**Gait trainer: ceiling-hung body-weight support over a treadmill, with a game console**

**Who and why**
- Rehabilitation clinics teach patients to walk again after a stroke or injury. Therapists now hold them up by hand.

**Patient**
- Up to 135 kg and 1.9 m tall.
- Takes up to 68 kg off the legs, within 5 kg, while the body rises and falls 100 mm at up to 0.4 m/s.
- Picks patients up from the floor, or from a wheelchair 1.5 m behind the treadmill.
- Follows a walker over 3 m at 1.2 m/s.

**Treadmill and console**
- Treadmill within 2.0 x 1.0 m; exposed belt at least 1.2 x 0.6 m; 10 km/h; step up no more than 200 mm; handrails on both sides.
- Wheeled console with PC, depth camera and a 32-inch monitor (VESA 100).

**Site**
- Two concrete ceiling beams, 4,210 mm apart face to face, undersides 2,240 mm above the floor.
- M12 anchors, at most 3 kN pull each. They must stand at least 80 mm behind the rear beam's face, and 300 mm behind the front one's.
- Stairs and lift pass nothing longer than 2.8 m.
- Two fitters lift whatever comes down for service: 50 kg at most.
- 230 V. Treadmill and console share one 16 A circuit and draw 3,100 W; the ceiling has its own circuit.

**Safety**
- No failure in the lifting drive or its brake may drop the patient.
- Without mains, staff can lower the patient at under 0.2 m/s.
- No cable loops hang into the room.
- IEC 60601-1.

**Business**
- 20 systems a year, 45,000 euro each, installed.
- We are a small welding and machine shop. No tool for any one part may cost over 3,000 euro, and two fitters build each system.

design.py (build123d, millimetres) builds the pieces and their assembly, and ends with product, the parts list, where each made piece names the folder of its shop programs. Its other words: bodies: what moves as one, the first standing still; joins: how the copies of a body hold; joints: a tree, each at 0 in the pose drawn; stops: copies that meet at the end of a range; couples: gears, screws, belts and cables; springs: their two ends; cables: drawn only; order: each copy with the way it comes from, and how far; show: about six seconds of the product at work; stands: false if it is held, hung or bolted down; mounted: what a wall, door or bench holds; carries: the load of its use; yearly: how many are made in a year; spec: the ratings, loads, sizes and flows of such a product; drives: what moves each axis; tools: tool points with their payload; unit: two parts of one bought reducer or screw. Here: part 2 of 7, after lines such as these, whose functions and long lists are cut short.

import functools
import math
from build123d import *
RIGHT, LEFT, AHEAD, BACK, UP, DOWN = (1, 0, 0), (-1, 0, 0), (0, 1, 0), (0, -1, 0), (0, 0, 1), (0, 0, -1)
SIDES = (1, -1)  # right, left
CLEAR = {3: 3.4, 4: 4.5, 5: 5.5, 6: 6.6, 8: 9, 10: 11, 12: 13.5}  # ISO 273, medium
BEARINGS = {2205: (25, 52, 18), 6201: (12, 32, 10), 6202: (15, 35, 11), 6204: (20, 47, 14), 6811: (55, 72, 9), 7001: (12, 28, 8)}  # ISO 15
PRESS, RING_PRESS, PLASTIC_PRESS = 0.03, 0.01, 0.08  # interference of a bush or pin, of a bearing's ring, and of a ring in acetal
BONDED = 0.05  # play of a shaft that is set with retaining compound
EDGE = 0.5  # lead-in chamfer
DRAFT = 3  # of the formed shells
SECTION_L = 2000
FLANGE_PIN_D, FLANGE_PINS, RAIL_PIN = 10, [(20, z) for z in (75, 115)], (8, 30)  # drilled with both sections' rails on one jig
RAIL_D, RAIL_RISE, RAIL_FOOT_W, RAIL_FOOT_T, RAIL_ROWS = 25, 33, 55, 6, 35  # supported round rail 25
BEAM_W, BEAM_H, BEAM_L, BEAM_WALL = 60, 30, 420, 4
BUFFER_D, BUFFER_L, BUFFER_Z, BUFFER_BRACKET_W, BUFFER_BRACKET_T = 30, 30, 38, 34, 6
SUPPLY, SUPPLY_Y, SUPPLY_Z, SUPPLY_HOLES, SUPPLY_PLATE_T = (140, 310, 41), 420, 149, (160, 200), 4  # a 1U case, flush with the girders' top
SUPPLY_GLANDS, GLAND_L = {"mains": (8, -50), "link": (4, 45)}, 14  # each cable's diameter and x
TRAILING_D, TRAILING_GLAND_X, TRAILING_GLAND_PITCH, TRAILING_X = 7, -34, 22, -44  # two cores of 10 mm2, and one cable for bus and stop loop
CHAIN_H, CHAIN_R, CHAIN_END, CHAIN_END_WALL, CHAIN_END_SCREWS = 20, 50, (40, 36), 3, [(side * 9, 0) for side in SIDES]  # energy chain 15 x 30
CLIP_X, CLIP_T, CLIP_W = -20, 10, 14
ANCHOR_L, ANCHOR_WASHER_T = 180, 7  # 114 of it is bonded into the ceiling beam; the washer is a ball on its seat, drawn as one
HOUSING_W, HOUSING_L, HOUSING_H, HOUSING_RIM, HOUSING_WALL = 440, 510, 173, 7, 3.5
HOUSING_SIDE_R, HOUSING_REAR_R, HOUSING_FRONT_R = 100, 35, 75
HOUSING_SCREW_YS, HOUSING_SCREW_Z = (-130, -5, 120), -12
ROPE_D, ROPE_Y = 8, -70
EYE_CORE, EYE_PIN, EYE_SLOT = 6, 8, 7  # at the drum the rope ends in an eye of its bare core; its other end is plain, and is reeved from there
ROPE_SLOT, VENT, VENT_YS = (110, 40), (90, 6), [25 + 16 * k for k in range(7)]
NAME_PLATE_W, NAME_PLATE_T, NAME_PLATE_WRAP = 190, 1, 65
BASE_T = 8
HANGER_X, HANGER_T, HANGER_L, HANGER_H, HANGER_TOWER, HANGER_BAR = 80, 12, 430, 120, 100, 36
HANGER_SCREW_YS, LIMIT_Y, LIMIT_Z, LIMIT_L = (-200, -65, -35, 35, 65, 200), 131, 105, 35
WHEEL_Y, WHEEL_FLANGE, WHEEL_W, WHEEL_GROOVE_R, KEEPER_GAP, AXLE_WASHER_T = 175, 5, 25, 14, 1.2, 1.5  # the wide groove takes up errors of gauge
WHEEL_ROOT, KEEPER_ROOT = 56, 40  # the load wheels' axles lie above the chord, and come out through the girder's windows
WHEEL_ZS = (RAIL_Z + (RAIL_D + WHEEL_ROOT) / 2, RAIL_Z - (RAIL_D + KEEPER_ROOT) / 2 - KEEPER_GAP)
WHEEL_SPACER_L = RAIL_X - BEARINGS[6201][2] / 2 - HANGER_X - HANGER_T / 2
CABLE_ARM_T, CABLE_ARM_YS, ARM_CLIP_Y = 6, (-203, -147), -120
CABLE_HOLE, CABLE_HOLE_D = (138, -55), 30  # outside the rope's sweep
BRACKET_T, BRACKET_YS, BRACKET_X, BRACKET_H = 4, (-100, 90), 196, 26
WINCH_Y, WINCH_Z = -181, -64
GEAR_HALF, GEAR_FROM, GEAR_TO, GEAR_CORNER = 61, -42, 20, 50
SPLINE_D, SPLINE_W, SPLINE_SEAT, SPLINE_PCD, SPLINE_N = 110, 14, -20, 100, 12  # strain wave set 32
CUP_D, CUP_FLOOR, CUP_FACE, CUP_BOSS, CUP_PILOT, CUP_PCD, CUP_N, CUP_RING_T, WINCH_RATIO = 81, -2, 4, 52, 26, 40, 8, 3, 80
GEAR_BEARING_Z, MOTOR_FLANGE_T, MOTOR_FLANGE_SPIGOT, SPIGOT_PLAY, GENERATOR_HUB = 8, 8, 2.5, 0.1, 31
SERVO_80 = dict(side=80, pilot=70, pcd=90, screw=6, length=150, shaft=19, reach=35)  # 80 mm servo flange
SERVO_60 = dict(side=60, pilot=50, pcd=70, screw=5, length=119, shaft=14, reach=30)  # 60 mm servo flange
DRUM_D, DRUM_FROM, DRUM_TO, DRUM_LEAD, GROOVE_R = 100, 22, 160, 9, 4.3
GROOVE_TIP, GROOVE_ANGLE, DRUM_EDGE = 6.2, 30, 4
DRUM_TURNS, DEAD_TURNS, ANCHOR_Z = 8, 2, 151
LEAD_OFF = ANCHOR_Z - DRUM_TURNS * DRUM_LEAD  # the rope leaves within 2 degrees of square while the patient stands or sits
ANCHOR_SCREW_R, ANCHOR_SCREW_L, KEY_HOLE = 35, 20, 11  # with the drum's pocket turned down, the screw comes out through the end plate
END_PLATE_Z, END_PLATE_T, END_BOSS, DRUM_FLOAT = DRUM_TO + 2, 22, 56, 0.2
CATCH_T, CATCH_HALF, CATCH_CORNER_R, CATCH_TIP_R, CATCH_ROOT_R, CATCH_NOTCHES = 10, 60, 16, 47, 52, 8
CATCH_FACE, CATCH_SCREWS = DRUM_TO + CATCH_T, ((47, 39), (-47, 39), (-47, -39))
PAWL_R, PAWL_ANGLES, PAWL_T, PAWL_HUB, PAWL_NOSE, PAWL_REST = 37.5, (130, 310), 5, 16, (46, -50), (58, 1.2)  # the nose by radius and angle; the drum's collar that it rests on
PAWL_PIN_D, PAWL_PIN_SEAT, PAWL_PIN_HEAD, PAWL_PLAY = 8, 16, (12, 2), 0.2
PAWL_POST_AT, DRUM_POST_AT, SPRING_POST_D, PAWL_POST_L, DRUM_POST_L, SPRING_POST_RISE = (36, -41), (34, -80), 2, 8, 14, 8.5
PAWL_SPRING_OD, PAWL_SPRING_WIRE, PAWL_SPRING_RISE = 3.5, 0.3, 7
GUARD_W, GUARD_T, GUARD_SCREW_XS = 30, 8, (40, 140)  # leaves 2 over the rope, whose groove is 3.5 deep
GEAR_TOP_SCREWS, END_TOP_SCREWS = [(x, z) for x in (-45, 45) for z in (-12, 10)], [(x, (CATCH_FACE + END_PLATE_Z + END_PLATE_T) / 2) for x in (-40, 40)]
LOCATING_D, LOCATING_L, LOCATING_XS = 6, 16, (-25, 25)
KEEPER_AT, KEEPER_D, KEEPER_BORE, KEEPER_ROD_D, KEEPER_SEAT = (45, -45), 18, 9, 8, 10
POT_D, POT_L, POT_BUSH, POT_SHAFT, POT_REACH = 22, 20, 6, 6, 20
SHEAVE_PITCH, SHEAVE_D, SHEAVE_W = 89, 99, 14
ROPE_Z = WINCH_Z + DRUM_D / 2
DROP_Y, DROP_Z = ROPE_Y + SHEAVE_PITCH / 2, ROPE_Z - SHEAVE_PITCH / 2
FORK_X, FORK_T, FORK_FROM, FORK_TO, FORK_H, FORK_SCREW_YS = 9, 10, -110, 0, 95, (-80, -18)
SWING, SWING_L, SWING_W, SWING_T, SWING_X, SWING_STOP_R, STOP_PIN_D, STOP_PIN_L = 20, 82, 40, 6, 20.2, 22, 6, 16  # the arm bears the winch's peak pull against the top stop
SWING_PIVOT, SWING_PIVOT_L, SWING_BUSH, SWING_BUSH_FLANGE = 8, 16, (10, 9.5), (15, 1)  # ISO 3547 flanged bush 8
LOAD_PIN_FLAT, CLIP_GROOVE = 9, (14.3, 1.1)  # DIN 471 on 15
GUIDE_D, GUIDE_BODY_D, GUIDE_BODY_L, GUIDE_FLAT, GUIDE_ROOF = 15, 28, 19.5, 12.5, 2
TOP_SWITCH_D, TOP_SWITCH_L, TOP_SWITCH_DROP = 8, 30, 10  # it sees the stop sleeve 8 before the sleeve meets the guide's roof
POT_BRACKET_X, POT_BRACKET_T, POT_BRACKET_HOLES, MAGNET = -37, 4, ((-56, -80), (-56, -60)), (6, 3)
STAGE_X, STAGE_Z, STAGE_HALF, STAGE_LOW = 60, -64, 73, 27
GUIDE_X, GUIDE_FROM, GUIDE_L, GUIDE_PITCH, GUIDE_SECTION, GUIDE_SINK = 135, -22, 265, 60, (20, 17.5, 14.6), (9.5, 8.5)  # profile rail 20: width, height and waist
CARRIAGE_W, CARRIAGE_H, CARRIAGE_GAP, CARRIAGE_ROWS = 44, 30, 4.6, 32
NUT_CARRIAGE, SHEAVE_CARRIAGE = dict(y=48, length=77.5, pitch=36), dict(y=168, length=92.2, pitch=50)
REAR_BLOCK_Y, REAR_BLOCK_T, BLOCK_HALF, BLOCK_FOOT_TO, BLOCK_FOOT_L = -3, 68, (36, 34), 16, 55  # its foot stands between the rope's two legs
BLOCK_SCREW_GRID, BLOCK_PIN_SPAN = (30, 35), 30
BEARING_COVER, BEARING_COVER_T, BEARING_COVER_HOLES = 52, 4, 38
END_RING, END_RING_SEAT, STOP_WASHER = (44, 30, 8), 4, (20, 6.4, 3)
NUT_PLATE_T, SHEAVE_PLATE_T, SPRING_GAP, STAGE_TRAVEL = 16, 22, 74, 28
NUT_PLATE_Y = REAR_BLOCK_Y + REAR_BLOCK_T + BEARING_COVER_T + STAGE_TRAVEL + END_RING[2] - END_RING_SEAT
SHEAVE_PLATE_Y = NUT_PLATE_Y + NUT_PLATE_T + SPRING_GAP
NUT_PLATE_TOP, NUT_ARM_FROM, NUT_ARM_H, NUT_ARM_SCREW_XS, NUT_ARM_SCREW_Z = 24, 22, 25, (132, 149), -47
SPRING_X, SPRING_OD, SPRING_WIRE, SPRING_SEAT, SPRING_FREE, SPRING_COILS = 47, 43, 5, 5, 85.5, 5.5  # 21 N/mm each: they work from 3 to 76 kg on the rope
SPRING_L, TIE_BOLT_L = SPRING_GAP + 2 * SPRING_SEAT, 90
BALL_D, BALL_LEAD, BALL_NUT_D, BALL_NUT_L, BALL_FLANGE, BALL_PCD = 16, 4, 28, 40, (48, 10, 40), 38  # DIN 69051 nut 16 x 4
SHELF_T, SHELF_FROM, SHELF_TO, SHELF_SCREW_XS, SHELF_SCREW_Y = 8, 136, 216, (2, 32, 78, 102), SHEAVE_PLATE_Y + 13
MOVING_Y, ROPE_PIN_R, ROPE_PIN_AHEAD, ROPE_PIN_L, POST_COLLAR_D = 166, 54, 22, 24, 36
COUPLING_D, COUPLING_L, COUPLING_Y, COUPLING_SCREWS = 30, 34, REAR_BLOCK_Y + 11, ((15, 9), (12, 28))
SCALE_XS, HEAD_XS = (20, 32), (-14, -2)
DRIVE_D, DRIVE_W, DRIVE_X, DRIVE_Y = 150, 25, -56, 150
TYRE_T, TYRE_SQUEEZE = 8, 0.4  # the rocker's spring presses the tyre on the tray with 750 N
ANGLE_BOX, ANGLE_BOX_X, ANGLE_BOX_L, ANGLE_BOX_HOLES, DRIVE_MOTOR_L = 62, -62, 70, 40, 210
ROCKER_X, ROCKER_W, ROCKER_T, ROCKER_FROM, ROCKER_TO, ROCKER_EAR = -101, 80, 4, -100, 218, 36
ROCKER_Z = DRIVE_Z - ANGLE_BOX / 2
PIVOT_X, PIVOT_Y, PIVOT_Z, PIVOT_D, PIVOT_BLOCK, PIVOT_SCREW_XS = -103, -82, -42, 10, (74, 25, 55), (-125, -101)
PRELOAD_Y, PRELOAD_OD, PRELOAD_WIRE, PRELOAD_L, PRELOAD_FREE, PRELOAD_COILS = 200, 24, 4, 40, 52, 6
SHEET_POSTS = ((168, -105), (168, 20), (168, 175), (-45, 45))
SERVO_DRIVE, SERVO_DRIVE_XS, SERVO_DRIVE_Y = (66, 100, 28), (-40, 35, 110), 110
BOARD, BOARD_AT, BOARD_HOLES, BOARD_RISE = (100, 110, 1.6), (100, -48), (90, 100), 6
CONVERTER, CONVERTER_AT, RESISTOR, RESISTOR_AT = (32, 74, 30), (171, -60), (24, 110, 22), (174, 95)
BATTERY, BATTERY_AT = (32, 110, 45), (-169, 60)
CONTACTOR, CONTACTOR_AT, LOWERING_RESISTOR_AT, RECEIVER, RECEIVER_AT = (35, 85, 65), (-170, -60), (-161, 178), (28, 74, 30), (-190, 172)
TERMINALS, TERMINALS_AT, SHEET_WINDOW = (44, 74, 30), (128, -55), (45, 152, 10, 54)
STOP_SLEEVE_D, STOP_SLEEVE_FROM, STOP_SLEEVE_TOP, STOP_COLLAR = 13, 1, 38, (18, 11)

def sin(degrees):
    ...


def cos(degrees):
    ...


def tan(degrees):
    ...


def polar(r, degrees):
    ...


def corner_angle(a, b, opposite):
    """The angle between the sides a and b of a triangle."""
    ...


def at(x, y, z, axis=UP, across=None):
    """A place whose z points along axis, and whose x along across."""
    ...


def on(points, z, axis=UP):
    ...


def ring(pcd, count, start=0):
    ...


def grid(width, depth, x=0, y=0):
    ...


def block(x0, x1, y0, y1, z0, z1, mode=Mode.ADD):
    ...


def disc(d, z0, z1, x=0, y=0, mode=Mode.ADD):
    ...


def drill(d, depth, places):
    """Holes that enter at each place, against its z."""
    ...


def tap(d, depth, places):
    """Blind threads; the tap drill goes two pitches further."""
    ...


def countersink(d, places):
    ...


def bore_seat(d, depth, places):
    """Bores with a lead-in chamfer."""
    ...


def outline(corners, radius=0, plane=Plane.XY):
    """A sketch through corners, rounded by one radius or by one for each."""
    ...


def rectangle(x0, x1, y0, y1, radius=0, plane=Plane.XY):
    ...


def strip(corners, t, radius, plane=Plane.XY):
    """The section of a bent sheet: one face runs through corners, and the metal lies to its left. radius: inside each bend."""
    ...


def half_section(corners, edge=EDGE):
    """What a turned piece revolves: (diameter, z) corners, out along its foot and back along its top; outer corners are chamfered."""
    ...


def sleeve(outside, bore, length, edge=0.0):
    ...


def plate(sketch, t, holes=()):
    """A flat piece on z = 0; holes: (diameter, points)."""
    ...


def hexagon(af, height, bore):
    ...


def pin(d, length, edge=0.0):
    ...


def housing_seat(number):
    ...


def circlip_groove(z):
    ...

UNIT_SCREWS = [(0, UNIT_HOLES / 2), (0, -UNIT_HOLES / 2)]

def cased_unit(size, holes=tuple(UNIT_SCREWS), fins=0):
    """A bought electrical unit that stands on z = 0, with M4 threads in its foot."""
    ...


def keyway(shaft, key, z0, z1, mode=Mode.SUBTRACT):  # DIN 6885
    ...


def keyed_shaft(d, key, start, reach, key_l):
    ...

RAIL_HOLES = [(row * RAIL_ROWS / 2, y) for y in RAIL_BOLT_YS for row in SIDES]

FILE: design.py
def make_power_supply():
    with BuildPart() as supply:
        add(cased_unit(SUPPLY, (), 9))
        add(plate(rectangle(-SUPPLY_HOLES[0] / 2 - 7, SUPPLY_HOLES[0] / 2 + 7, -SUPPLY_HOLES[1] / 2 - 20, SUPPLY_HOLES[1] / 2 + 20, 3), 3, [(CLEAR[4], grid(*SUPPLY_HOLES))]))
        for d, x, end in [*((d, x, 1) for d, x in SUPPLY_GLANDS.values()), *((TRAILING_D, TRAILING_GLAND_X + k * TRAILING_GLAND_PITCH, -1) for k in (-1, 0, 1))]:
            with Locations(at(x, end * SUPPLY[1] / 2, SUPPLY[2] / 2, (0, end, 0))):
                add(hexagon(d + 11, GLAND_L, d + 0.2))
    return supply.part


def make_buffer_bracket():
    t, half = BUFFER_BRACKET_T, BEAM_W / 2
    with BuildPart() as bracket:
        extrude(strip([(-half, BUFFER_Z + 20), (-half, 0), (half - 8, 0)], t, t, Plane.YZ), BUFFER_BRACKET_W / 2, both=True)
        drill(CLEAR[10], t, [at(0, 0, t)])
        drill(CLEAR[8], t, [at(0, -half, BUFFER_Z, BACK)])
    return bracket.part


def make_buffer():
    with BuildPart() as buffer:
        disc(BUFFER_D, 0, BUFFER_L)
        fillet(buffer.edges().sort_by(Axis.Z)[-1], 3)
        disc(8, -18, 0)
    return buffer.part


def make_rail():
    half = RAIL_FOOT_W / 2
    with BuildPart() as rail:
        with BuildSketch():
            Polygon((0, -half), (RAIL_FOOT_T, -half), (RAIL_FOOT_T, -10), (RAIL_RISE - 10, -4), (RAIL_RISE - 10, 4), (RAIL_FOOT_T, 10), (RAIL_FOOT_T, half), (0, half), align=None)
            with Locations((RAIL_RISE, 0)):
                Circle(RAIL_D / 2)
        extrude(amount=SECTION_L)
        drill(CLEAR[6], RAIL_FOOT_T, [at(RAIL_FOOT_T, row, y, RIGHT) for row, y in RAIL_HOLES])
        drill(RAIL_PIN[0], RAIL_PIN[1] / 2 + EDGE, [at(RAIL_RISE, 0, 0, DOWN)])
    return rail.part


def make_anchor():
    with BuildPart() as anchor:
        disc(12, -ANCHOR_L, 0)
    return anchor.part


# ---------------------------------------------------------------- trolley: chassis and housing

def on_flank(side, y, z):
    return at(side * (HOUSING_W / 2 - (HOUSING_RIM - z) * tan(DRAFT)), y, z, (side * cos(DRAFT), 0, -sin(DRAFT)), AHEAD)


HOUSING_SCREWS = [on_flank(side, y, HOUSING_SCREW_Z) for side in SIDES for y in HOUSING_SCREW_YS]
BRACKET_MID = HOUSING_SCREW_YS[1]
HOUSING_FLOOR_FROM = (HOUSING_H - HOUSING_REAR_R) * tan(DRAFT) + HOUSING_REAR_R / cos(DRAFT) - HOUSING_L / 2
HANGER_SCREWS = [(side * HANGER_X, y) for side in SIDES for y in HANGER_SCREW_YS]
WINCH_SCREWS = [(z, WINCH_Y + x) for x, z in GEAR_TOP_SCREWS + END_TOP_SCREWS]
BLOCK_FOOT_MID = (STAGE_X + (BLOCK_FOOT_TO - BLOCK_HALF[0]) / 2, REAR_BLOCK_Y + BLOCK_FOOT_L / 2)
BLOCK_SCREWS = grid(*BLOCK_SCREW_GRID, *BLOCK_FOOT_MID)
BLOCK_PINS = [(BLOCK_FOOT_MID[0], BLOCK_FOOT_MID[1] + end * BLOCK_PIN_SPAN / 2) for end in SIDES]
GEAR_PINS, END_PINS = ([(x, screws[0][1]) for x in LOCATING_XS] for screws in (GEAR_TOP_SCREWS, END_TOP_SCREWS))
LOCATING_PINS = [*((z, WINCH_Y + x) for x, z in GEAR_PINS + END_PINS), *BLOCK_PINS]
GUIDE_SCREWS = [(GUIDE_X, GUIDE_FROM + GUIDE_L / 2 + k * GUIDE_PITCH) for k in range(-2, 3)]
PIVOT_SCREWS = [(x, PIVOT_Y) for x in PIVOT_SCREW_XS]
FORK_SCREWS = [(side * (FORK_X + FORK_T / 2), y) for side in SIDES for y in FORK_SCREW_YS]
BRACKET_SCREWS = [(side * BRACKET_X, y) for side in SIDES for y in BRACKET_YS]
GUARD_SCREWS = [(x, WINCH_Y) for x in GUARD_SCREW_XS]
HUNG_UNIT_SCREWS = [(x + i, y + j) for x, y in (CONVERTER_AT, RESISTOR_AT, BATTERY_AT, CONTACTOR_AT, LOWERING_RESISTOR_AT, RECEIVER_AT) for i, j in UNIT_SCREWS]


def housing_body(inset=0.0, past=0.0):
    """The housing's skin, or the room that lies inset inside it and runs past its rim."""
    grow = 2 * (past * tan(DRAFT) - inset / cos(DRAFT))
    with BuildPart() as body:
        with BuildSketch(Plane.XY.offset(HOUSING_RIM + past)):
            Rectangle(HOUSING_W + grow, HOUSING_L + grow)
        extrude(amount=-(HOUSING_H - inset + past), taper=DRAFT)
        fillet(body.edges().filter_by(Axis.Y).group_by(Axis.Z)[0], HOUSING_SIDE_R - inset)
        for way, radius in ((-1, HOUSING_REAR_R), (1, HOUSING_FRONT_R)):
            fillet([e for e in body.edges() if way * e.center().Y > HOUSING_L / 2 - 25 and e.center().Z < 0], radius - inset)
    return body.part


def make_housing():
    with BuildPart() as housing:
        add(housing_body())
        add(housing_body(HOUSING_WALL, 5), mode=Mode.SUBTRACT)
        with BuildSketch(Plane.XY.offset(HOUSING_RIM - HOUSING_H - 1)):
            with Locations((0, ROPE_Y)):
                RectangleRounded(*ROPE_SLOT, 4, rotation=90)
            with Locations(*[(0, y) for y in VENT_YS]):
                SlotOverall(*VENT)
        extrude(amount=10, mode=Mode.SUBTRACT)
        drill(CLEAR[4], 10, [place * Pos(0, 0, 1) for place in HOUSING_SCREWS])
    return housing.part


def make_name_plate():
    """It is drawn from where the housing's floor meets its rear edge, round which it is rolled."""
    reach = HOUSING_REAR_R * tan(NAME_PLATE_WRAP / 2)
    corners = [(6, 0), (-reach, 0), (-reach - (reach + 3) * cos(NAME_PLATE_WRAP), (reach + 3) * sin(NAME_PLATE_WRAP))]
    with BuildPart() as piece:
        extrude(strip(corners, NAME_PLATE_T, HOUSING_REAR_R, Plane.YZ), NAME_PLATE_W / 2, both=True)
    return piece.part


def make_base_plate():
    x, y = HOUSING_W / 2 - HOUSING_WALL - 1.5, HOUSING_L / 2 - HOUSING_WALL - 1.5
    rear, front, slot = HOUSING_REAR_R, HOUSING_FRONT_R, DRIVE_D / 2 - 4
    with BuildPart() as base:
        extrude(rectangle(-x, x, -y, y, (rear, rear, front, front)), BASE_T, dir=UP)
        extrude(rectangle(DRIVE_X - 3, DRIVE_X + DRIVE_W + 3, DRIVE_Y - slot, DRIVE_Y + slot, 5), BASE_T, dir=UP, mode=Mode.SUBTRACT)
        drill(CLEAR[6], BASE_T, on(HANGER_SCREWS + WINCH_SCREWS + PIVOT_SCREWS, BASE_T))
        drill(CLEAR[8], BASE_T, on(BLOCK_SCREWS, BASE_T))
        drill(LOCATING_D, BASE_T, on(LOCATING_PINS, BASE_T))
        drill(5, BASE_T, on(GUIDE_SCREWS, BASE_T))
        countersink(6, on(HANGER_SCREWS, 0, DOWN))
        drill(CLEAR[5], BASE_T, on([*FORK_SCREWS, *SHEET_POSTS], BASE_T))
        drill(CLEAR[4], BASE_T, on([*BRACKET_SCREWS, *HUNG_UNIT_SCREWS, *POT_BRACKET_HOLES, *GUARD_SCREWS], BASE_T))
        drill(8, BASE_T, on([(ROCKER_X, PRELOAD_Y)], BASE_T))
        drill(CABLE_HOLE_D, BASE_T, on([CABLE_HOLE], BASE_T))
    return base.part


def make_hanger():
    end, tower, top = HANGER_L / 2, HANGER_L / 2 - HANGER_TOWER, BASE_T + HANGER_H
    corners = [(-end, BASE_T), (end, BASE_T), (end, top), (tower, top), (tower, BASE_T + HANGER_BAR), (-tower, BASE_T + HANGER_BAR), (-tower, top), (-end, top)]
    with BuildPart() as hanger:
        extrude(outline(corners, (0, 0, 5, 5, 15, 15, 5, 5)), HANGER_T / 2, both=True)
        drill(12, HANGER_T, on([(side * WHEEL_Y, z) for side in SIDES for z in WHEEL_ZS] + [(side * LIMIT_Y, LIMIT_Z) for side in SIDES], HANGER_T / 2))
        tap(6, 14, [at(y, BASE_T, 0, BACK) for y in HANGER_SCREW_YS])
        tap(5, 12, [at(y, top, 0, AHEAD) for y in CABLE_ARM_YS])
    return hanger.part


def grooved_wheel(root):
    half, rim, seat, width = WHEEL_W / 2, root + 2 * WHEEL_FLANGE, BEARINGS[6201][1] - PLASTIC_PRESS, BEARINGS[6201][2]
    with BuildPart() as wheel:
        revolve(half_section([(seat - 4, -half), (rim, -half), (rim, half), (seat + 2 * EDGE, half), (seat, half - EDGE), (seat, -width / 2), (seat - 4, -width / 2)], 0), Axis.Z)
        Torus(root / 2 + WHEEL_GROOVE_R, WHEEL_GROOVE_R, mode=Mode.SUBTRACT)
    return wheel.part


def make_track_wheel():
    return grooved_wheel(WHEEL_ROOT)


def make_keeper_wheel():
    return grooved_wheel(KEEPER_ROOT)


def make_wheel_spacer():
    return sleeve(18, 12.2, WHEEL_SPACER_L, EDGE)


def make_cable_arm():
    left, rear, clip = -CHAIN_END[0] / 2 - 2, CABLE_ARM_YS[0] - 10, HANGER_X - CLIP_X
    waist = HANGER_X + 12  # the wheel lifts out past this edge
    corners = [(left, rear), (waist, rear), (waist, ARM_CLIP_Y - 22), (clip + 10, ARM_CLIP_Y - 10), (clip + 10, ARM_CLIP_Y + 10), (HANGER_X - 18, ARM_CLIP_Y + 10), (left, CABLE_ARM_YS[1])]
    holes = [(CLEAR[5], [*((HANGER_X, y) for y in CABLE_ARM_YS), (clip, ARM_CLIP_Y)]), (4, [(x, y - WHEEL_Y) for x, y in CHAIN_END_SCREWS])]
    return plate(outline(corners, 5), CABLE_ARM_T, holes)


def make_cable_clip():
    half = 1.5 * TRAILING_D
    with BuildPart() as clip:
        extrude(rectangle(CLIP_X - half - 3, 7, 0, CLIP_T, (0, 0, 2, 2), Plane.XZ), CLIP_W / 2, both=True)
        block(CLIP_X - half, CLIP_X + half, -CLIP_W, CLIP_W, 0, TRAILING_D, Mode.SUBTRACT)
        drill(CLEAR[5], CLIP_T, [at(0, 0, CLIP_T)])
    return clip.part


def make_chain_end():
    (w, length), t = CHAIN_END, CHAIN_END_WALL
    with BuildPart() as end:
        block(-w / 2, w / 2, -length / 2, length / 2, 0, CHAIN_H)
        block(t - w / 2, w / 2 - t, -length, length, t, CHAIN_H, Mode.SUBTRACT)
        drill(CLEAR[4], t, on(CHAIN_END_SCREWS, t))
    return end.part


def make_housing_bracket():
    edge = HOUSING_W / 2 - HOUSING_RIM * tan(DRAFT) - HOUSING_WALL / cos(DRAFT)
    with BuildPart() as bracket:
        section = strip([(edge - BRACKET_H * tan(DRAFT), -BRACKET_H), (edge, 0), (BRACKET_X - 8, 0)], BRACKET_T, BRACKET_T, Plane.XZ)
        extrude(section, HOUSING_SCREW_YS[-1] - BRACKET_MID + 10, both=True)
        drill(4, BRACKET_T, on([(BRACKET_X, y - BRACKET_MID) for y in BRACKET_YS], 0))
        drill(4, 10, [Pos(0, -BRACKET_MID, 0) * place for place in HOUSING_SCREWS[:3]])
    return bracket.part


# ---------------------------------------------------------------- trolley: winch

GEAR_CORNERS = grid(2 * GEAR_CORNER, 2 * GEAR_CORNER)
GEAR_SHOULDER = GEAR_BEARING_Z + BEARINGS[6811][2]
MOTOR_FACE = GEAR_FROM - MOTOR_FLANGE_T
HUB_SCREWS = [at(x, y, SPLINE_SEAT - SPLINE_W - 3, (x, y, 0)) for x, y in ((0, GENERATOR_HUB / 2), (-GENERATOR_HUB / 2, 0))]
DRUM_END = END_PLATE_Z + BEARINGS[6204][2]
EYE_R = (EYE_PIN + EYE_CORE) / 2
EYE_REACH = EYE_R + EYE_SLOT / 2
PAWL_REACH = math.dist(polar(*PAWL_NOSE), (PAWL_R, 0))
PAWL_SWING = corner_angle(PAWL_R, PAWL_REACH, CATCH_ROOT_R) - corner_angle(PAWL_R, PAWL_REACH, PAWL_NOSE[0])
PAWL_LEAD = corner_angle(PAWL_R, CATCH_ROOT_R, PAWL_REACH)  # of its nose ahead of its pin, when it is out
PAWL_SPRING = Vector(polar(*PAWL_POST_AT)) - Vector(polar(*DRUM_POST_AT))


def make_gear_housing():
    with BuildPart() as housing:
        block(-GEAR_HALF, GEAR_HALF, -GEAR_HALF, -WINCH_Z, GEAR_FROM, GEAR_TO)
        bore_seat(SPLINE_D, SPLINE_SEAT - GEAR_FROM, [at(0, 0, GEAR_FROM, DOWN)])
        disc(CUP_D + 5, GEAR_FROM, CUP_FACE, mode=Mode.SUBTRACT)
        bore_seat(housing_seat(6811), GEAR_TO - GEAR_BEARING_Z, [at(0, 0, GEAR_TO)])  # its shoulder and the end plate's face each other, and locate the drum
        disc(BEARINGS[6811][1] - 4, GEAR_FROM, GEAR_TO, mode=Mode.SUBTRACT)
        tap(5, 13, on(ring(SPLINE_PCD, SPLINE_N), SPLINE_SEAT, DOWN))
        tap(6, 14, on(GEAR_CORNERS, GEAR_FROM, DOWN))
        tap(6, 14, [at(x, -WINCH_Z, z, AHEAD) for x, z in GEAR_TOP_SCREWS])
        drill(LOCATING_D, LOCATING_L - BASE_T + 2, [at(x, -WINCH_Z, z, AHEAD) for x, z in GEAR_PINS])
        drill(KEEPER_ROD_D + 0.1, KEEPER_SEAT + 2, on([KEEPER_AT], GEAR_TO))
    return housing.part


def make_motor_flange():
    top = MOTOR_FLANGE_T + MOTOR_FLANGE_SPIGOT
    with BuildPart() as flange:
        add(plate(rectangle(-GEAR_HALF, GEAR_HALF, -GEAR_HALF, GEAR_HALF, 6), MOTOR_FLANGE_T, [(CLEAR[6], GEAR_CORNERS)]))
        disc(SPLINE_D - SPIGOT_PLAY, MOTOR_FLANGE_T, top)  # it centres the motor in the circular spline's own bore; the wave generator's Oldham hub takes up the play
        drill(6, top, on(ring(SERVO_80["pcd"], 4, 45), top))
        bore_seat(SERVO_80["pilot"], top, [at(0, 0, 0, DOWN)])
    return flange.part


def make_circular_spline():
    with BuildPart() as spline:
        add(sleeve(SPLINE_D, CUP_D + 0.6, SPLINE_W))
        drill(CLEAR[5], SPLINE_W, on(ring(SPLINE_PCD, SPLINE_N), SPLINE_W))
    return spline.part


def make_flexspline():
    lip = SPLINE_SEAT - SPLINE_W
    with BuildPart() as cup:
        revolve(half_section([(CUP_D - 2, lip), (CUP_D, lip), (CUP_D, CUP_FLOOR + 1), (CUP_BOSS, CUP_FLOOR + 1), (CUP_BOSS, CUP_FACE), (CUP_PILOT, CUP_FACE), (CUP_PILOT, CUP_FLOOR), (CUP_D - 2, CUP_FLOOR)], 0), Axis.Z)
        drill(CLEAR[8], CUP_FACE - CUP_FLOOR, on(ring(CUP_PCD, CUP_N), CUP_FACE))
    return cup.part


def make_clamp_ring():
    with BuildPart() as piece:
        disc(CUP_BOSS + 4, 0, CUP_RING_T)
        drill(CUP_PILOT - 2, CUP_RING_T, [at(0, 0, CUP_RING_T)])
        drill(CLEAR[8], CUP_RING_T, on(ring(CUP_PCD, CUP_N), CUP_RING_T))
    return piece.part


def make_wave_generator():
    with BuildPart() as generator:
        disc(CUP_D - 2.2, SPLINE_SEAT - SPLINE_W, SPLINE_SEAT - 1)
        disc(GENERATOR_HUB, GEAR_FROM, SPLINE_SEAT - SPLINE_W)
        disc(SERVO_80["shaft"], GEAR_FROM, SPLINE_SEAT, mode=Mode.SUBTRACT)
        keyway(SERVO_80["shaft"], 6, GEAR_FROM, SPLINE_SEAT)
        drill(4, 8, HUB_SCREWS)
    return generator.part


def groove_turn():
    """One turn of the drum's right-hand groove, from where the rope leaves."""
    root, crest, tip = (DRUM_D - ROPE_D) / 2, DRUM_D / 2, GROOVE_TIP / 2
    mouth = tip + (crest - root) * tan(GROOVE_ANGLE / 2)
    with BuildPart() as turn:
        section = outline([(root, LEAD_OFF - tip), (crest, LEAD_OFF - mouth), (crest, LEAD_OFF + mouth), (root, LEAD_OFF + tip)], plane=Plane.XZ)
        sweep(section, Edge.make_helix(DRUM_LEAD, DRUM_LEAD, DRUM_D / 2, (0, 0, LEAD_OFF)), is_frenet=True)
    return turn.part


def drum_blank():
    """Its ends are chamfered below the groove's root, so that the groove leaves no feather edge."""
    hub, journal, rim = BEARINGS[6811][0], BEARINGS[6204][0], DRUM_D - 1 - 2 * DRUM_EDGE
    steps = [(0, CUP_FLOOR + 1), (CUP_PILOT - 0.02, CUP_FLOOR + 1), (CUP_PILOT - 0.02, CUP_FACE), (hub, CUP_FACE), (hub, GEAR_SHOULDER), (hub + 4, GEAR_SHOULDER), (hub + 4, DRUM_FROM),
             (rim, DRUM_FROM), (DRUM_D - 1, DRUM_FROM + DRUM_EDGE), (DRUM_D - 1, DRUM_TO - DRUM_EDGE), (rim, DRUM_TO),
             (PAWL_REST[0], DRUM_TO), (PAWL_REST[0], DRUM_TO + PAWL_REST[1]), (journal + 6, DRUM_TO + PAWL_REST[1]), (journal + 6, END_PLATE_Z), (journal, END_PLATE_Z), (journal, DRUM_END), (0, DRUM_END)]
    with BuildPart() as blank:
        revolve(half_section(steps), Axis.Z)
    return blank.part


def make_drum():
    with BuildPart() as drum:
        add(drum_blank())
        groove = groove_turn()
        for k in range((DRUM_FROM - LEAD_OFF) // DRUM_LEAD, DRUM_TURNS + 2):
            with Locations((0, 0, k * DRUM_LEAD)):
                add(groove, mode=Mode.SUBTRACT)
        tap(8, 18, on(ring(CUP_PCD, CUP_N), CUP_FACE, DOWN))
        drill(POT_SHAFT + BONDED, 16, [at(0, 0, DRUM_END)])
        pocket = rectangle(-EYE_REACH, EYE_REACH, ANCHOR_Z - EYE_SLOT / 2, ANCHOR_Z + EYE_SLOT / 2, EYE_CORE / 2, Plane.YZ.offset(ANCHOR_SCREW_R - EYE_REACH))
        extrude(pocket, DRUM_D / 2, dir=RIGHT, mode=Mode.SUBTRACT)  # the rope's eye lies in here, and a screw goes through it
        drill(EYE_PIN, ANCHOR_SCREW_L + 2, [at(ANCHOR_SCREW_R, 0, DRUM_TO)])
        drill(PAWL_PIN_D, PAWL_PIN_SEAT + 2, on([polar(PAWL_R, angle) for angle in PAWL_ANGLES], DRUM_TO))
        drill(SPRING_POST_D, DRUM_POST_L - SPRING_POST_RISE + EDGE, on([polar(DRUM_POST_AT[0], DRUM_POST_AT[1] + angle) for angle in PAWL_ANGLES], DRUM_TO))
    return drum.part


def make_rope_eye():  # its throat is left out
    with BuildPart() as eye:
        Torus(EYE_R, EYE_CORE / 2 - 0.02)
    return eye.part


def make_wound_rope():
    with BuildPart() as rope:
        path = Wire([Edge.make_helix(DRUM_LEAD, DRUM_LEAD, DRUM_D / 2, (0, 0, LEAD_OFF + k * DRUM_LEAD)) for k in range(DRUM_TURNS)])
        with BuildSketch(Plane.XZ):
            with Locations((DRUM_D / 2, LEAD_OFF)):
                Circle(ROPE_D / 2 - 0.1)  # drawn thin by its load
        sweep(path=path, is_frenet=True)
        with Locations(at(ANCHOR_SCREW_R + EYE_R, 0, ANCHOR_Z, RIGHT)):
            Cylinder(EYE_CORE / 2 - 0.3, DRUM_D / 2 - ANCHOR_SCREW_R - EYE_R + 2, align=(Align.CENTER, Align.CENTER, Align.MIN))
        with Locations((ANCHOR_SCREW_R, 0, ANCHOR_Z)):
            add(make_rope_eye())
    return rope.part


def make_end_plate():
    top, seat = END_PLATE_Z + END_PLATE_T, BEARINGS[6204][2] + DRUM_FLOAT
    with BuildPart() as end:
        block(-GEAR_HALF + 5, GEAR_HALF - 5, -GEAR_HALF + 5, -WINCH_Z, CATCH_FACE, top)
        disc(END_BOSS, END_PLATE_Z, CATCH_FACE)
        bore_seat(BEARINGS[6204][1], seat, [at(0, 0, END_PLATE_Z, DOWN)])  # H7: it slides over the bearing's outer ring, whose load stands still
        disc(BEARINGS[6204][1] - 8, END_PLATE_Z, top - POT_BUSH, mode=Mode.SUBTRACT)
        drill(10, POT_BUSH, [at(0, 0, top)])
        drill(KEY_HOLE, END_PLATE_T, [at(0, -ANCHOR_SCREW_R, top)])
        drill(CLEAR[5], END_PLATE_T, on(CATCH_SCREWS, top))
        countersink(5, on(CATCH_SCREWS, top))
        tap(6, 14, [at(x, -WINCH_Z, z, AHEAD) for x, z in END_TOP_SCREWS])
        drill(LOCATING_D, LOCATING_L - BASE_T + 2, [at(x, -WINCH_Z, z, AHEAD) for x, z in END_PINS])
        drill(KEEPER_ROD_D + 0.1, DRUM_TO + KEEPER_SEAT + 4 - CATCH_FACE, on([KEEPER_AT], CATCH_FACE, DOWN))
    return end.part


def make_catch_ring():
    """Each notch has a radial face, which draws the pawl in, and a ramp that lets it go when the winch lifts."""
    root = CATCH_ROOT_R
    notch = outline([(0, 0), (root, -7), (root, 3), polar(CATCH_TIP_R - 0.1, 34)])
    with BuildPart() as catch:
        with BuildSketch():
            RectangleRounded(2 * CATCH_HALF, 2 * CATCH_HALF, CATCH_CORNER_R)
            Circle(CATCH_TIP_R, mode=Mode.SUBTRACT)
            with PolarLocations(0, CATCH_NOTCHES, 90 + PAWL_ANGLES[0] - PAWL_LEAD):
                add(notch, mode=Mode.SUBTRACT)
        extrude(amount=CATCH_T)
        drill(5, CATCH_T, on(CATCH_SCREWS, CATCH_T))
        drill(KEEPER_ROD_D + 0.1, CATCH_T, on([KEEPER_AT], CATCH_T))
    return catch.part

def make_pawl():
    """It is drawn about its pin, and the drum's axis lies toward -x."""
    hub, axis = PAWL_HUB / 2, Vector(-PAWL_R, 0)
    nose, post = (axis + Vector(polar(*spot)) for spot in (PAWL_NOSE, PAWL_POST_AT))
    chin = nose - Vector(polar(20, -PAWL_LEAD - PAWL_SWING))
    back = polar(hub, math.degrees(math.atan2(nose.Y, nose.X) + math.acos(hub / PAWL_REACH)))
    with BuildPart() as pawl:
        with BuildSketch():
            Circle(hub)
            add(outline([back, (-hub - 2, -hub / 2), (chin.X, chin.Y), (nose.X, nose.Y)]))
            with Locations(axis):
                Circle(PAWL_REST[0] / 2, mode=Mode.SUBTRACT)
        extrude(amount=PAWL_T)
        drill(PAWL_PIN_D + PAWL_PLAY, PAWL_T, [at(0, 0, PAWL_T)])
        drill(SPRING_POST_D, PAWL_T, [at(post.X, post.Y, PAWL_T)])
    return pawl.part


def make_pawl_pin():
    (head, t), d, top = PAWL_PIN_HEAD, PAWL_PIN_D + PRESS, PAWL_T + PAWL_PLAY
    with BuildPart() as pawl_pin:
        revolve(half_section([(0, -PAWL_PIN_SEAT), (d, -PAWL_PIN_SEAT), (d, top), (head, top), (head, top + t), (0, top + t)]), Axis.Z)
    return pawl_pin.part


def make_pawl_spring():  # its coils are left out
    """Its eyes lie over the posts on the origin and along +x."""
    r, length = (PAWL_SPRING_OD - PAWL_SPRING_WIRE) / 2, PAWL_SPRING.length
    inset = r - (PAWL_SPRING_WIRE + SPRING_POST_D + PRESS) / 2
    with BuildPart() as spring:
        with Locations((inset, 0), (length - inset, 0)):
            Torus(r, PAWL_SPRING_WIRE / 2)
        with Locations(at(length / 2, 0, 0, RIGHT)):
            Cylinder(PAWL_SPRING_OD / 2, length - 2 * (inset + r))
    return spring.part


def make_keeper_rod():
    return pin(KEEPER_ROD_D, END_PLATE_Z - GEAR_TO + 2 * KEEPER_SEAT + 3.8)


def make_keeper_roller():
    return sleeve(KEEPER_D, KEEPER_BORE, DRUM_TO - GEAR_TO - 2 * EDGE)


def make_rope_guard():
    return plate(rectangle(DRUM_FROM + 2, DRUM_TO - 2, -GUARD_W / 2, GUARD_W / 2, 4), GUARD_T, [(4, [(x, 0) for x in GUARD_SCREW_XS])])


# ---------------------------------------------------------------- trolley: rope path

STOP_PINS = [(ROPE_Y + side * (SWING_STOP_R * sin(SWING) + (SWING_W + STOP_PIN_D) / 2 * cos(SWING)), DROP_Z - SWING_STOP_R * cos(SWING) + (SWING_W + STOP_PIN_D) / 2 * sin(SWING)) for side in SIDES]
GUIDE_GROOVE, GUIDE_MOUTH, TOP_SWITCH_FACE = SWING_T, STOP_SLEEVE_D + 1, STOP_SLEEVE_D / 2 + 1
LOAD_PIN_SCREW = (DROP_Y + LOAD_PIN_FLAT + 3.7, DROP_Z)  # its head keeps the pin from turning
SHEAVE_BORE, SHEAVE_SEAT, SHEAVE_BEARING_W = BEARINGS[6202]


def make_sheave():
    half = SHEAVE_W / 2
    with BuildPart() as sheave:
        revolve(half_section([(SHEAVE_SEAT - 4, -half), (SHEAVE_D, -half), (SHEAVE_D, half), (housing_seat(6202), half), (housing_seat(6202), -SHEAVE_BEARING_W / 2), (SHEAVE_SEAT - 4, -SHEAVE_BEARING_W / 2)]), Axis.Z)
        with BuildSketch(Plane.XZ):
            with Locations(((SHEAVE_PITCH - ROPE_D) / 2 + 15, 0)):
                SlotOverall(30, 2 * GROOVE_R)
        revolve(axis=Axis.Z, mode=Mode.SUBTRACT)
    return sheave.part


def make_fork_cheek():
    with BuildPart() as cheek:
        extrude(rectangle(FORK_FROM, FORK_TO, -FORK_H, 0, (10, 10, 0, 0)), FORK_T / 2, both=True)
        drill(SHEAVE_BORE, FORK_T, on([(DROP_Y, DROP_Z)], FORK_T / 2))
        drill(SWING_BUSH[0], FORK_T, on([(ROPE_Y, DROP_Z)], FORK_T / 2))
        drill(4, FORK_T, on([LOAD_PIN_SCREW], FORK_T / 2))
        drill(STOP_PIN_D, FORK_T, on(STOP_PINS, FORK_T / 2))
        tap(5, 14, [at(y, 0, 0, AHEAD) for y in FORK_SCREW_YS])
    return cheek.part


def make_sheave_spacer():
    return sleeve(20, SHEAVE_BORE + 0.2, FORK_X - SHEAVE_BEARING_W / 2)


def make_load_pin():
    grip = 2 * (FORK_X + FORK_T)
    with BuildPart() as load_pin:
        disc(24, 0, 14)
        block(LOAD_PIN_FLAT, 12, -12, 12, 0, 14, Mode.SUBTRACT)
        disc(SHEAVE_BORE, -grip - 3, 0)
        circlip_groove(-grip - CLIP_GROOVE[1])
    return load_pin.part


def make_angle_arm():
    x = SWING_X + SWING_T
    with BuildPart() as arm:
        extrude(strip([(-x, SWING_W / 2), (-x, -SWING_L), (x, -SWING_L), (x, SWING_W / 2)], SWING_T, SWING_T, Plane.XZ), SWING_W / 2, both=True)
        drill(SWING_PIVOT - PRESS, 2 * x, [at(x, 0, 0, RIGHT)])
        drill(GUIDE_D, SWING_T, [at(0, 0, -SWING_L, DOWN)])
    return arm.part


def make_arm_bush():
    (d, length), (flange, t), bore = SWING_BUSH, SWING_BUSH_FLANGE, SWING_PIVOT + 0.05
    with BuildPart() as bush:
        revolve(half_section([(bore, t - length), (d + PRESS, t - length), (d + PRESS, 0), (flange, 0), (flange, t), (bore, t)], 0.3), Axis.Z)
    return bush.part


def make_rope_guide():
    """It stands under the arm, and ends the lift: the stop sleeve enters its mouth, trips the switch, and meets its roof."""
    low, top, spigot = -GUIDE_BODY_L, SWING_T + 5, GUIDE_D + PRESS
    steps = [(GUIDE_MOUTH + 6, low), (GUIDE_BODY_D, low), (GUIDE_BODY_D, 0), (spigot, 0), (spigot, top), (ROPE_D + 1, top), (ROPE_D + 1, -GUIDE_ROOF), (GUIDE_MOUTH, -GUIDE_ROOF), (GUIDE_MOUTH, low + 3)]
    with BuildPart() as guide:
        revolve(half_section(steps), Axis.Z)
        circlip_groove(GUIDE_GROOVE)
        block(-GUIDE_BODY_D, -GUIDE_FLAT, -GUIDE_BODY_D, GUIDE_BODY_D, low, 0, Mode.SUBTRACT)
        drill(TOP_SWITCH_D, GUIDE_FLAT, [at(-GUIDE_FLAT, 0, -TOP_SWITCH_DROP, LEFT)])
    return guide.part


def make_sensor_bracket():
    x, t = POT_BRACKET_X, POT_BRACKET_T
    with BuildPart() as bracket:
        extrude(strip([(x + t, DROP_Z - 16), (x + t, 0), (POT_BRACKET_HOLES[0][0] - 9, 0)], t, t, Plane.XZ), 18, both=True)
        drill(4, t, on([(i, j - ROPE_Y) for i, j in POT_BRACKET_HOLES], 0))
        drill(10, t, [at(x, 0, DROP_Z, LEFT)])
    return bracket.part


# ---------------------------------------------------------------- trolley: spring stage (y points down)

SPRINGS = [(side * SPRING_X, 0) for side in SIDES]
NUT_SCREWS, STAGE_MOTOR_SCREWS = ring(BALL_PCD, 4, 45), ring(SERVO_60["pcd"], 4, 45)
COUPLING_HOLES = [at(0, COUPLING_D / 2, z, AHEAD) for _, z in COUPLING_SCREWS]
SCREW_SHOULDER, BEARING_COVER_SCREWS = REAR_BLOCK_Y + REAR_BLOCK_T, grid(BEARING_COVER_HOLES, BEARING_COVER_HOLES)
SCREW_BEARING_YS = [SCREW_SHOULDER - k * BEARINGS[7001][2] for k in (2, 1)]
SCREW_L = NUT_PLATE_Y + NUT_PLATE_T + BALL_NUT_L + STAGE_TRAVEL - SCREW_SHOULDER
TIE_BOLT_Y = SHEAVE_PLATE_Y + SPRING_SEAT - TIE_BOLT_L
SHELF_Z, POST_X = -CARRIAGE_H - SHELF_T, SHEAVE_PITCH / 2
SHELF_SCREWS = [(x, SHELF_SCREW_Y) for x in SHELF_SCREW_XS]
NUT_CARRIAGE_SCREWS, SHEAVE_CARRIAGE_SCREWS = (grid(CARRIAGE_ROWS, size["pitch"], GUIDE_X, size["y"]) for size in (NUT_CARRIAGE, SHEAVE_CARRIAGE))
NUT_ARM_SCREWS = [(x - STAGE_X, STAGE_Z - NUT_ARM_SCREW_Z) for x in NUT_ARM_SCREW_XS]
ROPE_PINS = [(POST_X + side * math.sqrt(ROPE_PIN_R ** 2 - ROPE_PIN_AHEAD ** 2), MOVING_Y + ROPE_PIN_AHEAD) for side in SIDES]  # they keep a slack rope in its groove
POST_COLLAR = ROPE_Z - SHEAVE_BEARING_W / 2 + CARRIAGE_H


def guide_section(play):
    """Across the profile rail, which hangs from z = 0."""
    w, h, waist = GUIDE_SECTION
    half = [(w / 2 + play, 0), (w / 2 + play, -4), (waist / 2 + play, -7), (waist / 2 + play, play - 10), (w / 2 + play, play - 13), (w / 2 + play, -h - play)]
    return outline([*half, *((-x, z) for x, z in half[::-1])], plane=Plane.XZ)


def make_stage_rail():
    (sink, depth), h = GUIDE_SINK, GUIDE_SECTION[1]
    holes = on([(0, y - GUIDE_FROM) for _, y in GUIDE_SCREWS], -h, DOWN)
    with BuildPart() as rail:
        extrude(guide_section(0), GUIDE_L, dir=AHEAD)
        drill(6, h, holes)
        drill(sink, depth, holes)
    return rail.part


def carriage_holes(size):
    return on(grid(CARRIAGE_ROWS, size["pitch"]), -CARRIAGE_H, DOWN)


def carriage(size):  # its balls are left out
    half = size["length"] / 2
    with BuildPart() as piece:
        block(-CARRIAGE_W / 2, CARRIAGE_W / 2, -half, half, -CARRIAGE_H, -CARRIAGE_GAP)
        extrude(guide_section(0.05), half, both=True, mode=Mode.SUBTRACT)
        drill(5, 8, carriage_holes(size))
    return piece.part


def make_rear_block():
    """It takes the screw's thrust, and carries its motor."""
    t, (x, y), (_, seat, width) = REAR_BLOCK_T, BLOCK_HALF, BEARINGS[7001]
    foot = lambda points: [at(i - STAGE_X, STAGE_Z, j - REAR_BLOCK_Y, BACK) for i, j in points]
    with BuildPart() as piece:
        extrude(outline([(-x, y), (-x, STAGE_Z), (BLOCK_FOOT_TO, STAGE_Z), (BLOCK_FOOT_TO, -y), (x, -y), (x, y)], (4, 0, 0, 11, 4, 4)), t, dir=UP)
        block(-x, x, STAGE_Z, -y, BLOCK_FOOT_L, t, Mode.SUBTRACT)  # the sheave runs back over this step
        bore_seat(housing_seat(7001), 2 * width, [at(0, 0, t)])
        tap(4, 10, on(BEARING_COVER_SCREWS, t))
        drill(seat - 4, t, [at(0, 0, t)])
        drill(COUPLING_D + 10, SCREW_BEARING_YS[0] - 4 - REAR_BLOCK_Y, [at(0, 0, 0, DOWN)])
        bore_seat(SERVO_60["pilot"], 4, [at(0, 0, 0, DOWN)])
        tap(5, 14, on(STAGE_MOTOR_SCREWS, 0, DOWN))
        drill(10, y - COUPLING_D / 2, [at(0, y, COUPLING_Y + z - REAR_BLOCK_Y, AHEAD) for _, z in COUPLING_SCREWS])  # for the coupling's key
        tap(8, 19, foot(BLOCK_SCREWS))
        drill(LOCATING_D, LOCATING_L - BASE_T + 2, foot(BLOCK_PINS))
    return piece.part


def make_bearing_cover():
    """It holds both outer rings against the block's shoulder."""
    half, t = BEARING_COVER / 2, BEARING_COVER_T
    with BuildPart() as cover:
        add(plate(rectangle(-half, half, -half, half, 5), t, [(BEARINGS[7001][1] - 4, [(0, 0)]), (CLEAR[4], BEARING_COVER_SCREWS)]))
        countersink(4, on(BEARING_COVER_SCREWS, t))
    return cover.part


def slide_plate(t, right, top, sensor_xs):
    extrude(rectangle(-STAGE_HALF, right, -top, STAGE_LOW, 6), t, dir=UP)
    drill(STOP_WASHER[0] + 2, t, [at(0, 0, t)])
    tap(3, 7, [at(x, STAGE_LOW, t / 2, AHEAD) for x in sensor_xs])


def make_nut_plate():
    t = NUT_PLATE_T
    with BuildPart() as piece:
        slide_plate(t, GUIDE_X + CARRIAGE_W / 2 - STAGE_X, NUT_PLATE_TOP, SCALE_XS)
        drill(SPRING_OD + 1, SPRING_SEAT, on(SPRINGS, t))
        drill(9, t, on(SPRINGS, t))
        drill(14, TIE_BOLT_Y - NUT_PLATE_Y, on(SPRINGS, 0, DOWN))
        drill(END_RING[0], END_RING_SEAT, [at(0, 0, 0, DOWN)])
        drill(5, t, on(NUT_SCREWS, t))
        drill(CLEAR[6], t, on(NUT_ARM_SCREWS, t))
    return piece.part


def make_nut_arm():
    half = CARRIAGE_W / 2
    with BuildPart() as arm:
        extrude(rectangle(GUIDE_X - half, GUIDE_X + half, NUT_ARM_FROM, NUT_PLATE_Y, (4, 4, 0, 0)), NUT_ARM_H, dir=DOWN)
        drill(CLEAR[5], NUT_ARM_H, on(NUT_CARRIAGE_SCREWS, 0))
        tap(6, 16, [at(x, NUT_PLATE_Y, NUT_ARM_SCREW_Z + CARRIAGE_H, AHEAD) for x in NUT_ARM_SCREW_XS])
    return arm.part


def make_sheave_plate():
    t, top = SHEAVE_PLATE_T, SHELF_Z - STAGE_Z
    with BuildPart() as piece:
        slide_plate(t, STAGE_HALF, top, HEAD_XS)
        drill(SPRING_OD + 1, SPRING_SEAT, on(SPRINGS, 0, DOWN))
        drill(6, t, on(SPRINGS, t))
        tap(8, 14, [at(x - STAGE_X, -top, y - SHEAVE_PLATE_Y, BACK) for x, y in SHELF_SCREWS])
    return piece.part


def make_sheave_shelf():
    left, right = STAGE_X - STAGE_HALF - 2, GUIDE_X + CARRIAGE_W / 2 + 3
    with BuildPart() as shelf:
        extrude(outline([(left, SHELF_TO), (left, ROPE_PINS[0][1] - 10), (POST_X - POST_COLLAR_D / 2, SHELF_FROM), (right, SHELF_FROM), (right, SHELF_TO)], (5, 5, 5, 5, 14)), SHELF_T, dir=UP)
        for d, screws in ((8, on(SHELF_SCREWS, SHELF_T)), (5, on(SHEAVE_CARRIAGE_SCREWS, 0, DOWN))):
            drill(CLEAR[d], SHELF_T, screws)
            countersink(d, screws)
        drill(STOP_PIN_D, SHELF_T, on(ROPE_PINS, SHELF_T))
        drill(SHEAVE_BORE, SHELF_T, on([(POST_X, MOVING_Y)], SHELF_T))
    return shelf.part


def make_sheave_post():
    low, step, top, spigot = EDGE - SHELF_T, POST_COLLAR - 2.5, POST_COLLAR + SHEAVE_BEARING_W, SHEAVE_BORE - BONDED
    with BuildPart() as post:
        revolve(half_section([(0, low), (spigot, low), (spigot, 0), (POST_COLLAR_D, 0), (POST_COLLAR_D, step), (19, step), (19, POST_COLLAR), (SHEAVE_BORE, POST_COLLAR), (SHEAVE_BORE, top + 3), (0, top + 3)]), Axis.Z)
        circlip_groove(top)
        tap(8, 16, [at(0, 0, low, DOWN)])
    return post.part


def make_stage_spring():
    return sleeve(SPRING_OD, SPRING_OD - 2 * SPRING_WIRE, SPRING_L)


def make_ball_screw():
    with BuildPart() as screw:
        disc(BALL_D, 0, SCREW_L)
        drill(6, 16, [at(0, 0, SCREW_L)])  # DIN 332 centre hole
        disc(BEARINGS[7001][0], -23, 0)
        disc(10, -37, 0)
        block(-5, 5, 4, 5, -37, -25, Mode.SUBTRACT)  # flat for the coupling's screw
    return screw.part


def make_screw_lock_nut():
    with BuildPart() as lock_nut:
        add(sleeve(21, BEARINGS[7001][0], 6))
        drill(2, 3, on(ring(16.5, 4), 6))  # for a face spanner
    return lock_nut.part


def make_ball_nut():
    d, t, flats = BALL_FLANGE
    with BuildPart() as ball_nut:
        disc(d, 0, t)
        block(-d, d, -flats / 2, flats / 2, 0, t, Mode.INTERSECT)
        disc(BALL_NUT_D, 0, BALL_NUT_L)
        drill(BALL_D, BALL_NUT_L, [at(0, 0, BALL_NUT_L)])
        drill(CLEAR[5], t, on(NUT_SCREWS, t))
    return ball_nut.part


def make_coupling():
    with BuildPart() as coupling:
        add(sleeve(COUPLING_D, 10, COUPLING_L, EDGE))
        disc(SERVO_60["shaft"], 0, 19, mode=Mode.SUBTRACT)
        keyway(SERVO_60["shaft"], 5, 0, 19)
        drill(5, COUPLING_D / 2, COUPLING_HOLES)
    return coupling.part


def make_scale():
    x0, x1 = SCALE_XS
    with BuildPart() as scale_bar:
        block(x0 - 5, x1 + 5, 0, 5, -NUT_PLATE_T / 2, NUT_PLATE_T / 2)
        block(x0 - 10, x0 - 5, 1, 9, -NUT_PLATE_T / 2, NUT_PLATE_T / 2 + SPRING_GAP + SHEAVE_PLATE_T - 3)
        drill(CLEAR[3], 5, [at(x, 5, 0, AHEAD) for x in SCALE_XS])
    return scale_bar.part


def make_read_head():
    with BuildPart() as head:
        block(HEAD_XS[0] - 6, SCALE_XS[0] - 11, 0, 11, -8, 8)
        drill(CLEAR[3], 11, [at(x, 11, 0, AHEAD) for x in HEAD_XS])
    return head.part


# ---------------------------------------------------------------- trolley: travel drive and electrics

GEARMOTOR_HOLES = [(y, ROCKER_X - ANGLE_BOX_X + z) for y, z in grid(ANGLE_BOX_HOLES, ANGLE_BOX_HOLES - 6)]
ROCKER_SCREWS = [(z + ANGLE_BOX_X - ROCKER_X, DRIVE_Y + y) for y, z in GEARMOTOR_HOLES]
DRIVE_SCREWS = [(x + i, SERVO_DRIVE_Y + j) for x in SERVO_DRIVE_XS for i, j in UNIT_SCREWS]
TERMINAL_SCREWS = [(TERMINALS_AT[0] + i, TERMINALS_AT[1] + j) for i, j in UNIT_SCREWS]
BOARD_SCREWS = grid(*BOARD_HOLES, *BOARD_AT)
DRIVE_HUB = 18


def make_gearmotor():
    """The output points up from z = 0, and the motor lies toward -x."""
    half, z = ANGLE_BOX / 2, ROCKER_X - ANGLE_BOX_X
    with BuildPart() as case:
        block(-half, half, -half, half, -ANGLE_BOX_L, 0)
        with Locations(at(0, 0, z, LEFT)):
            Cylinder(28, 80, align=(Align.CENTER, Align.CENTER, Align.MIN))  # planetary stage
        extrude(rectangle(-30, 30, z - 30, z + 30, 8, Plane.YZ.offset(-75)), DRIVE_MOTOR_L - 75, dir=LEFT)
        disc(40, 0, 3)
        disc(14.1, -20, 3, mode=Mode.SUBTRACT)
        drill(5, 10, [at(x, -half, z, BACK) for x, z in GEARMOTOR_HOLES])
    return case.part


def make_gearmotor_shaft():
    shoulder = DRIVE_X - ANGLE_BOX_X
    end = shoulder + DRIVE_HUB - EDGE
    with BuildPart() as shaft:
        add(keyed_shaft(14, 5, -20, end, DRIVE_HUB - EDGE))
        disc(20, shoulder - 2.5, shoulder)
        drill(5, 12.5, [at(0, 0, end)])  # DIN 332 centre hole
    return shaft.part


def make_drive_wheel():
    rim = DRIVE_D - 2 * TYRE_T
    with BuildPart() as wheel:
        revolve(half_section([(14, 0), (rim, 0), (rim, DRIVE_W), (rim - 14, DRIVE_W), (rim - 20, 8), (40, 8), (36, DRIVE_HUB), (14, DRIVE_HUB)]), Axis.Z)
        keyway(14, 5, 0, DRIVE_HUB)
    return wheel.part


def make_rocker():
    half, t, top = ROCKER_W / 2, ROCKER_T, PIVOT_Z - ROCKER_Z + 14
    with BuildPart() as rocker:
        extrude(strip([(-half - 4, top), (-half - 4, -t), (half, -t), (half, top)], t, t, Plane.XZ.offset(-ROCKER_FROM)), ROCKER_TO - ROCKER_FROM, dir=AHEAD)
        block(half - 2 * t - 2, half, ROCKER_FROM + ROCKER_EAR, ROCKER_TO, -t, top, Mode.SUBTRACT)
        drill(PIVOT_D + 0.1, ROCKER_W + 4, [at(half, PIVOT_Y, PIVOT_Z - ROCKER_Z, RIGHT)])
        drill(CLEAR[5], t, on(ROCKER_SCREWS, 0))
        drill(CLEAR[10], t, [at(0, PRELOAD_Y, 0)])
    return rocker.part
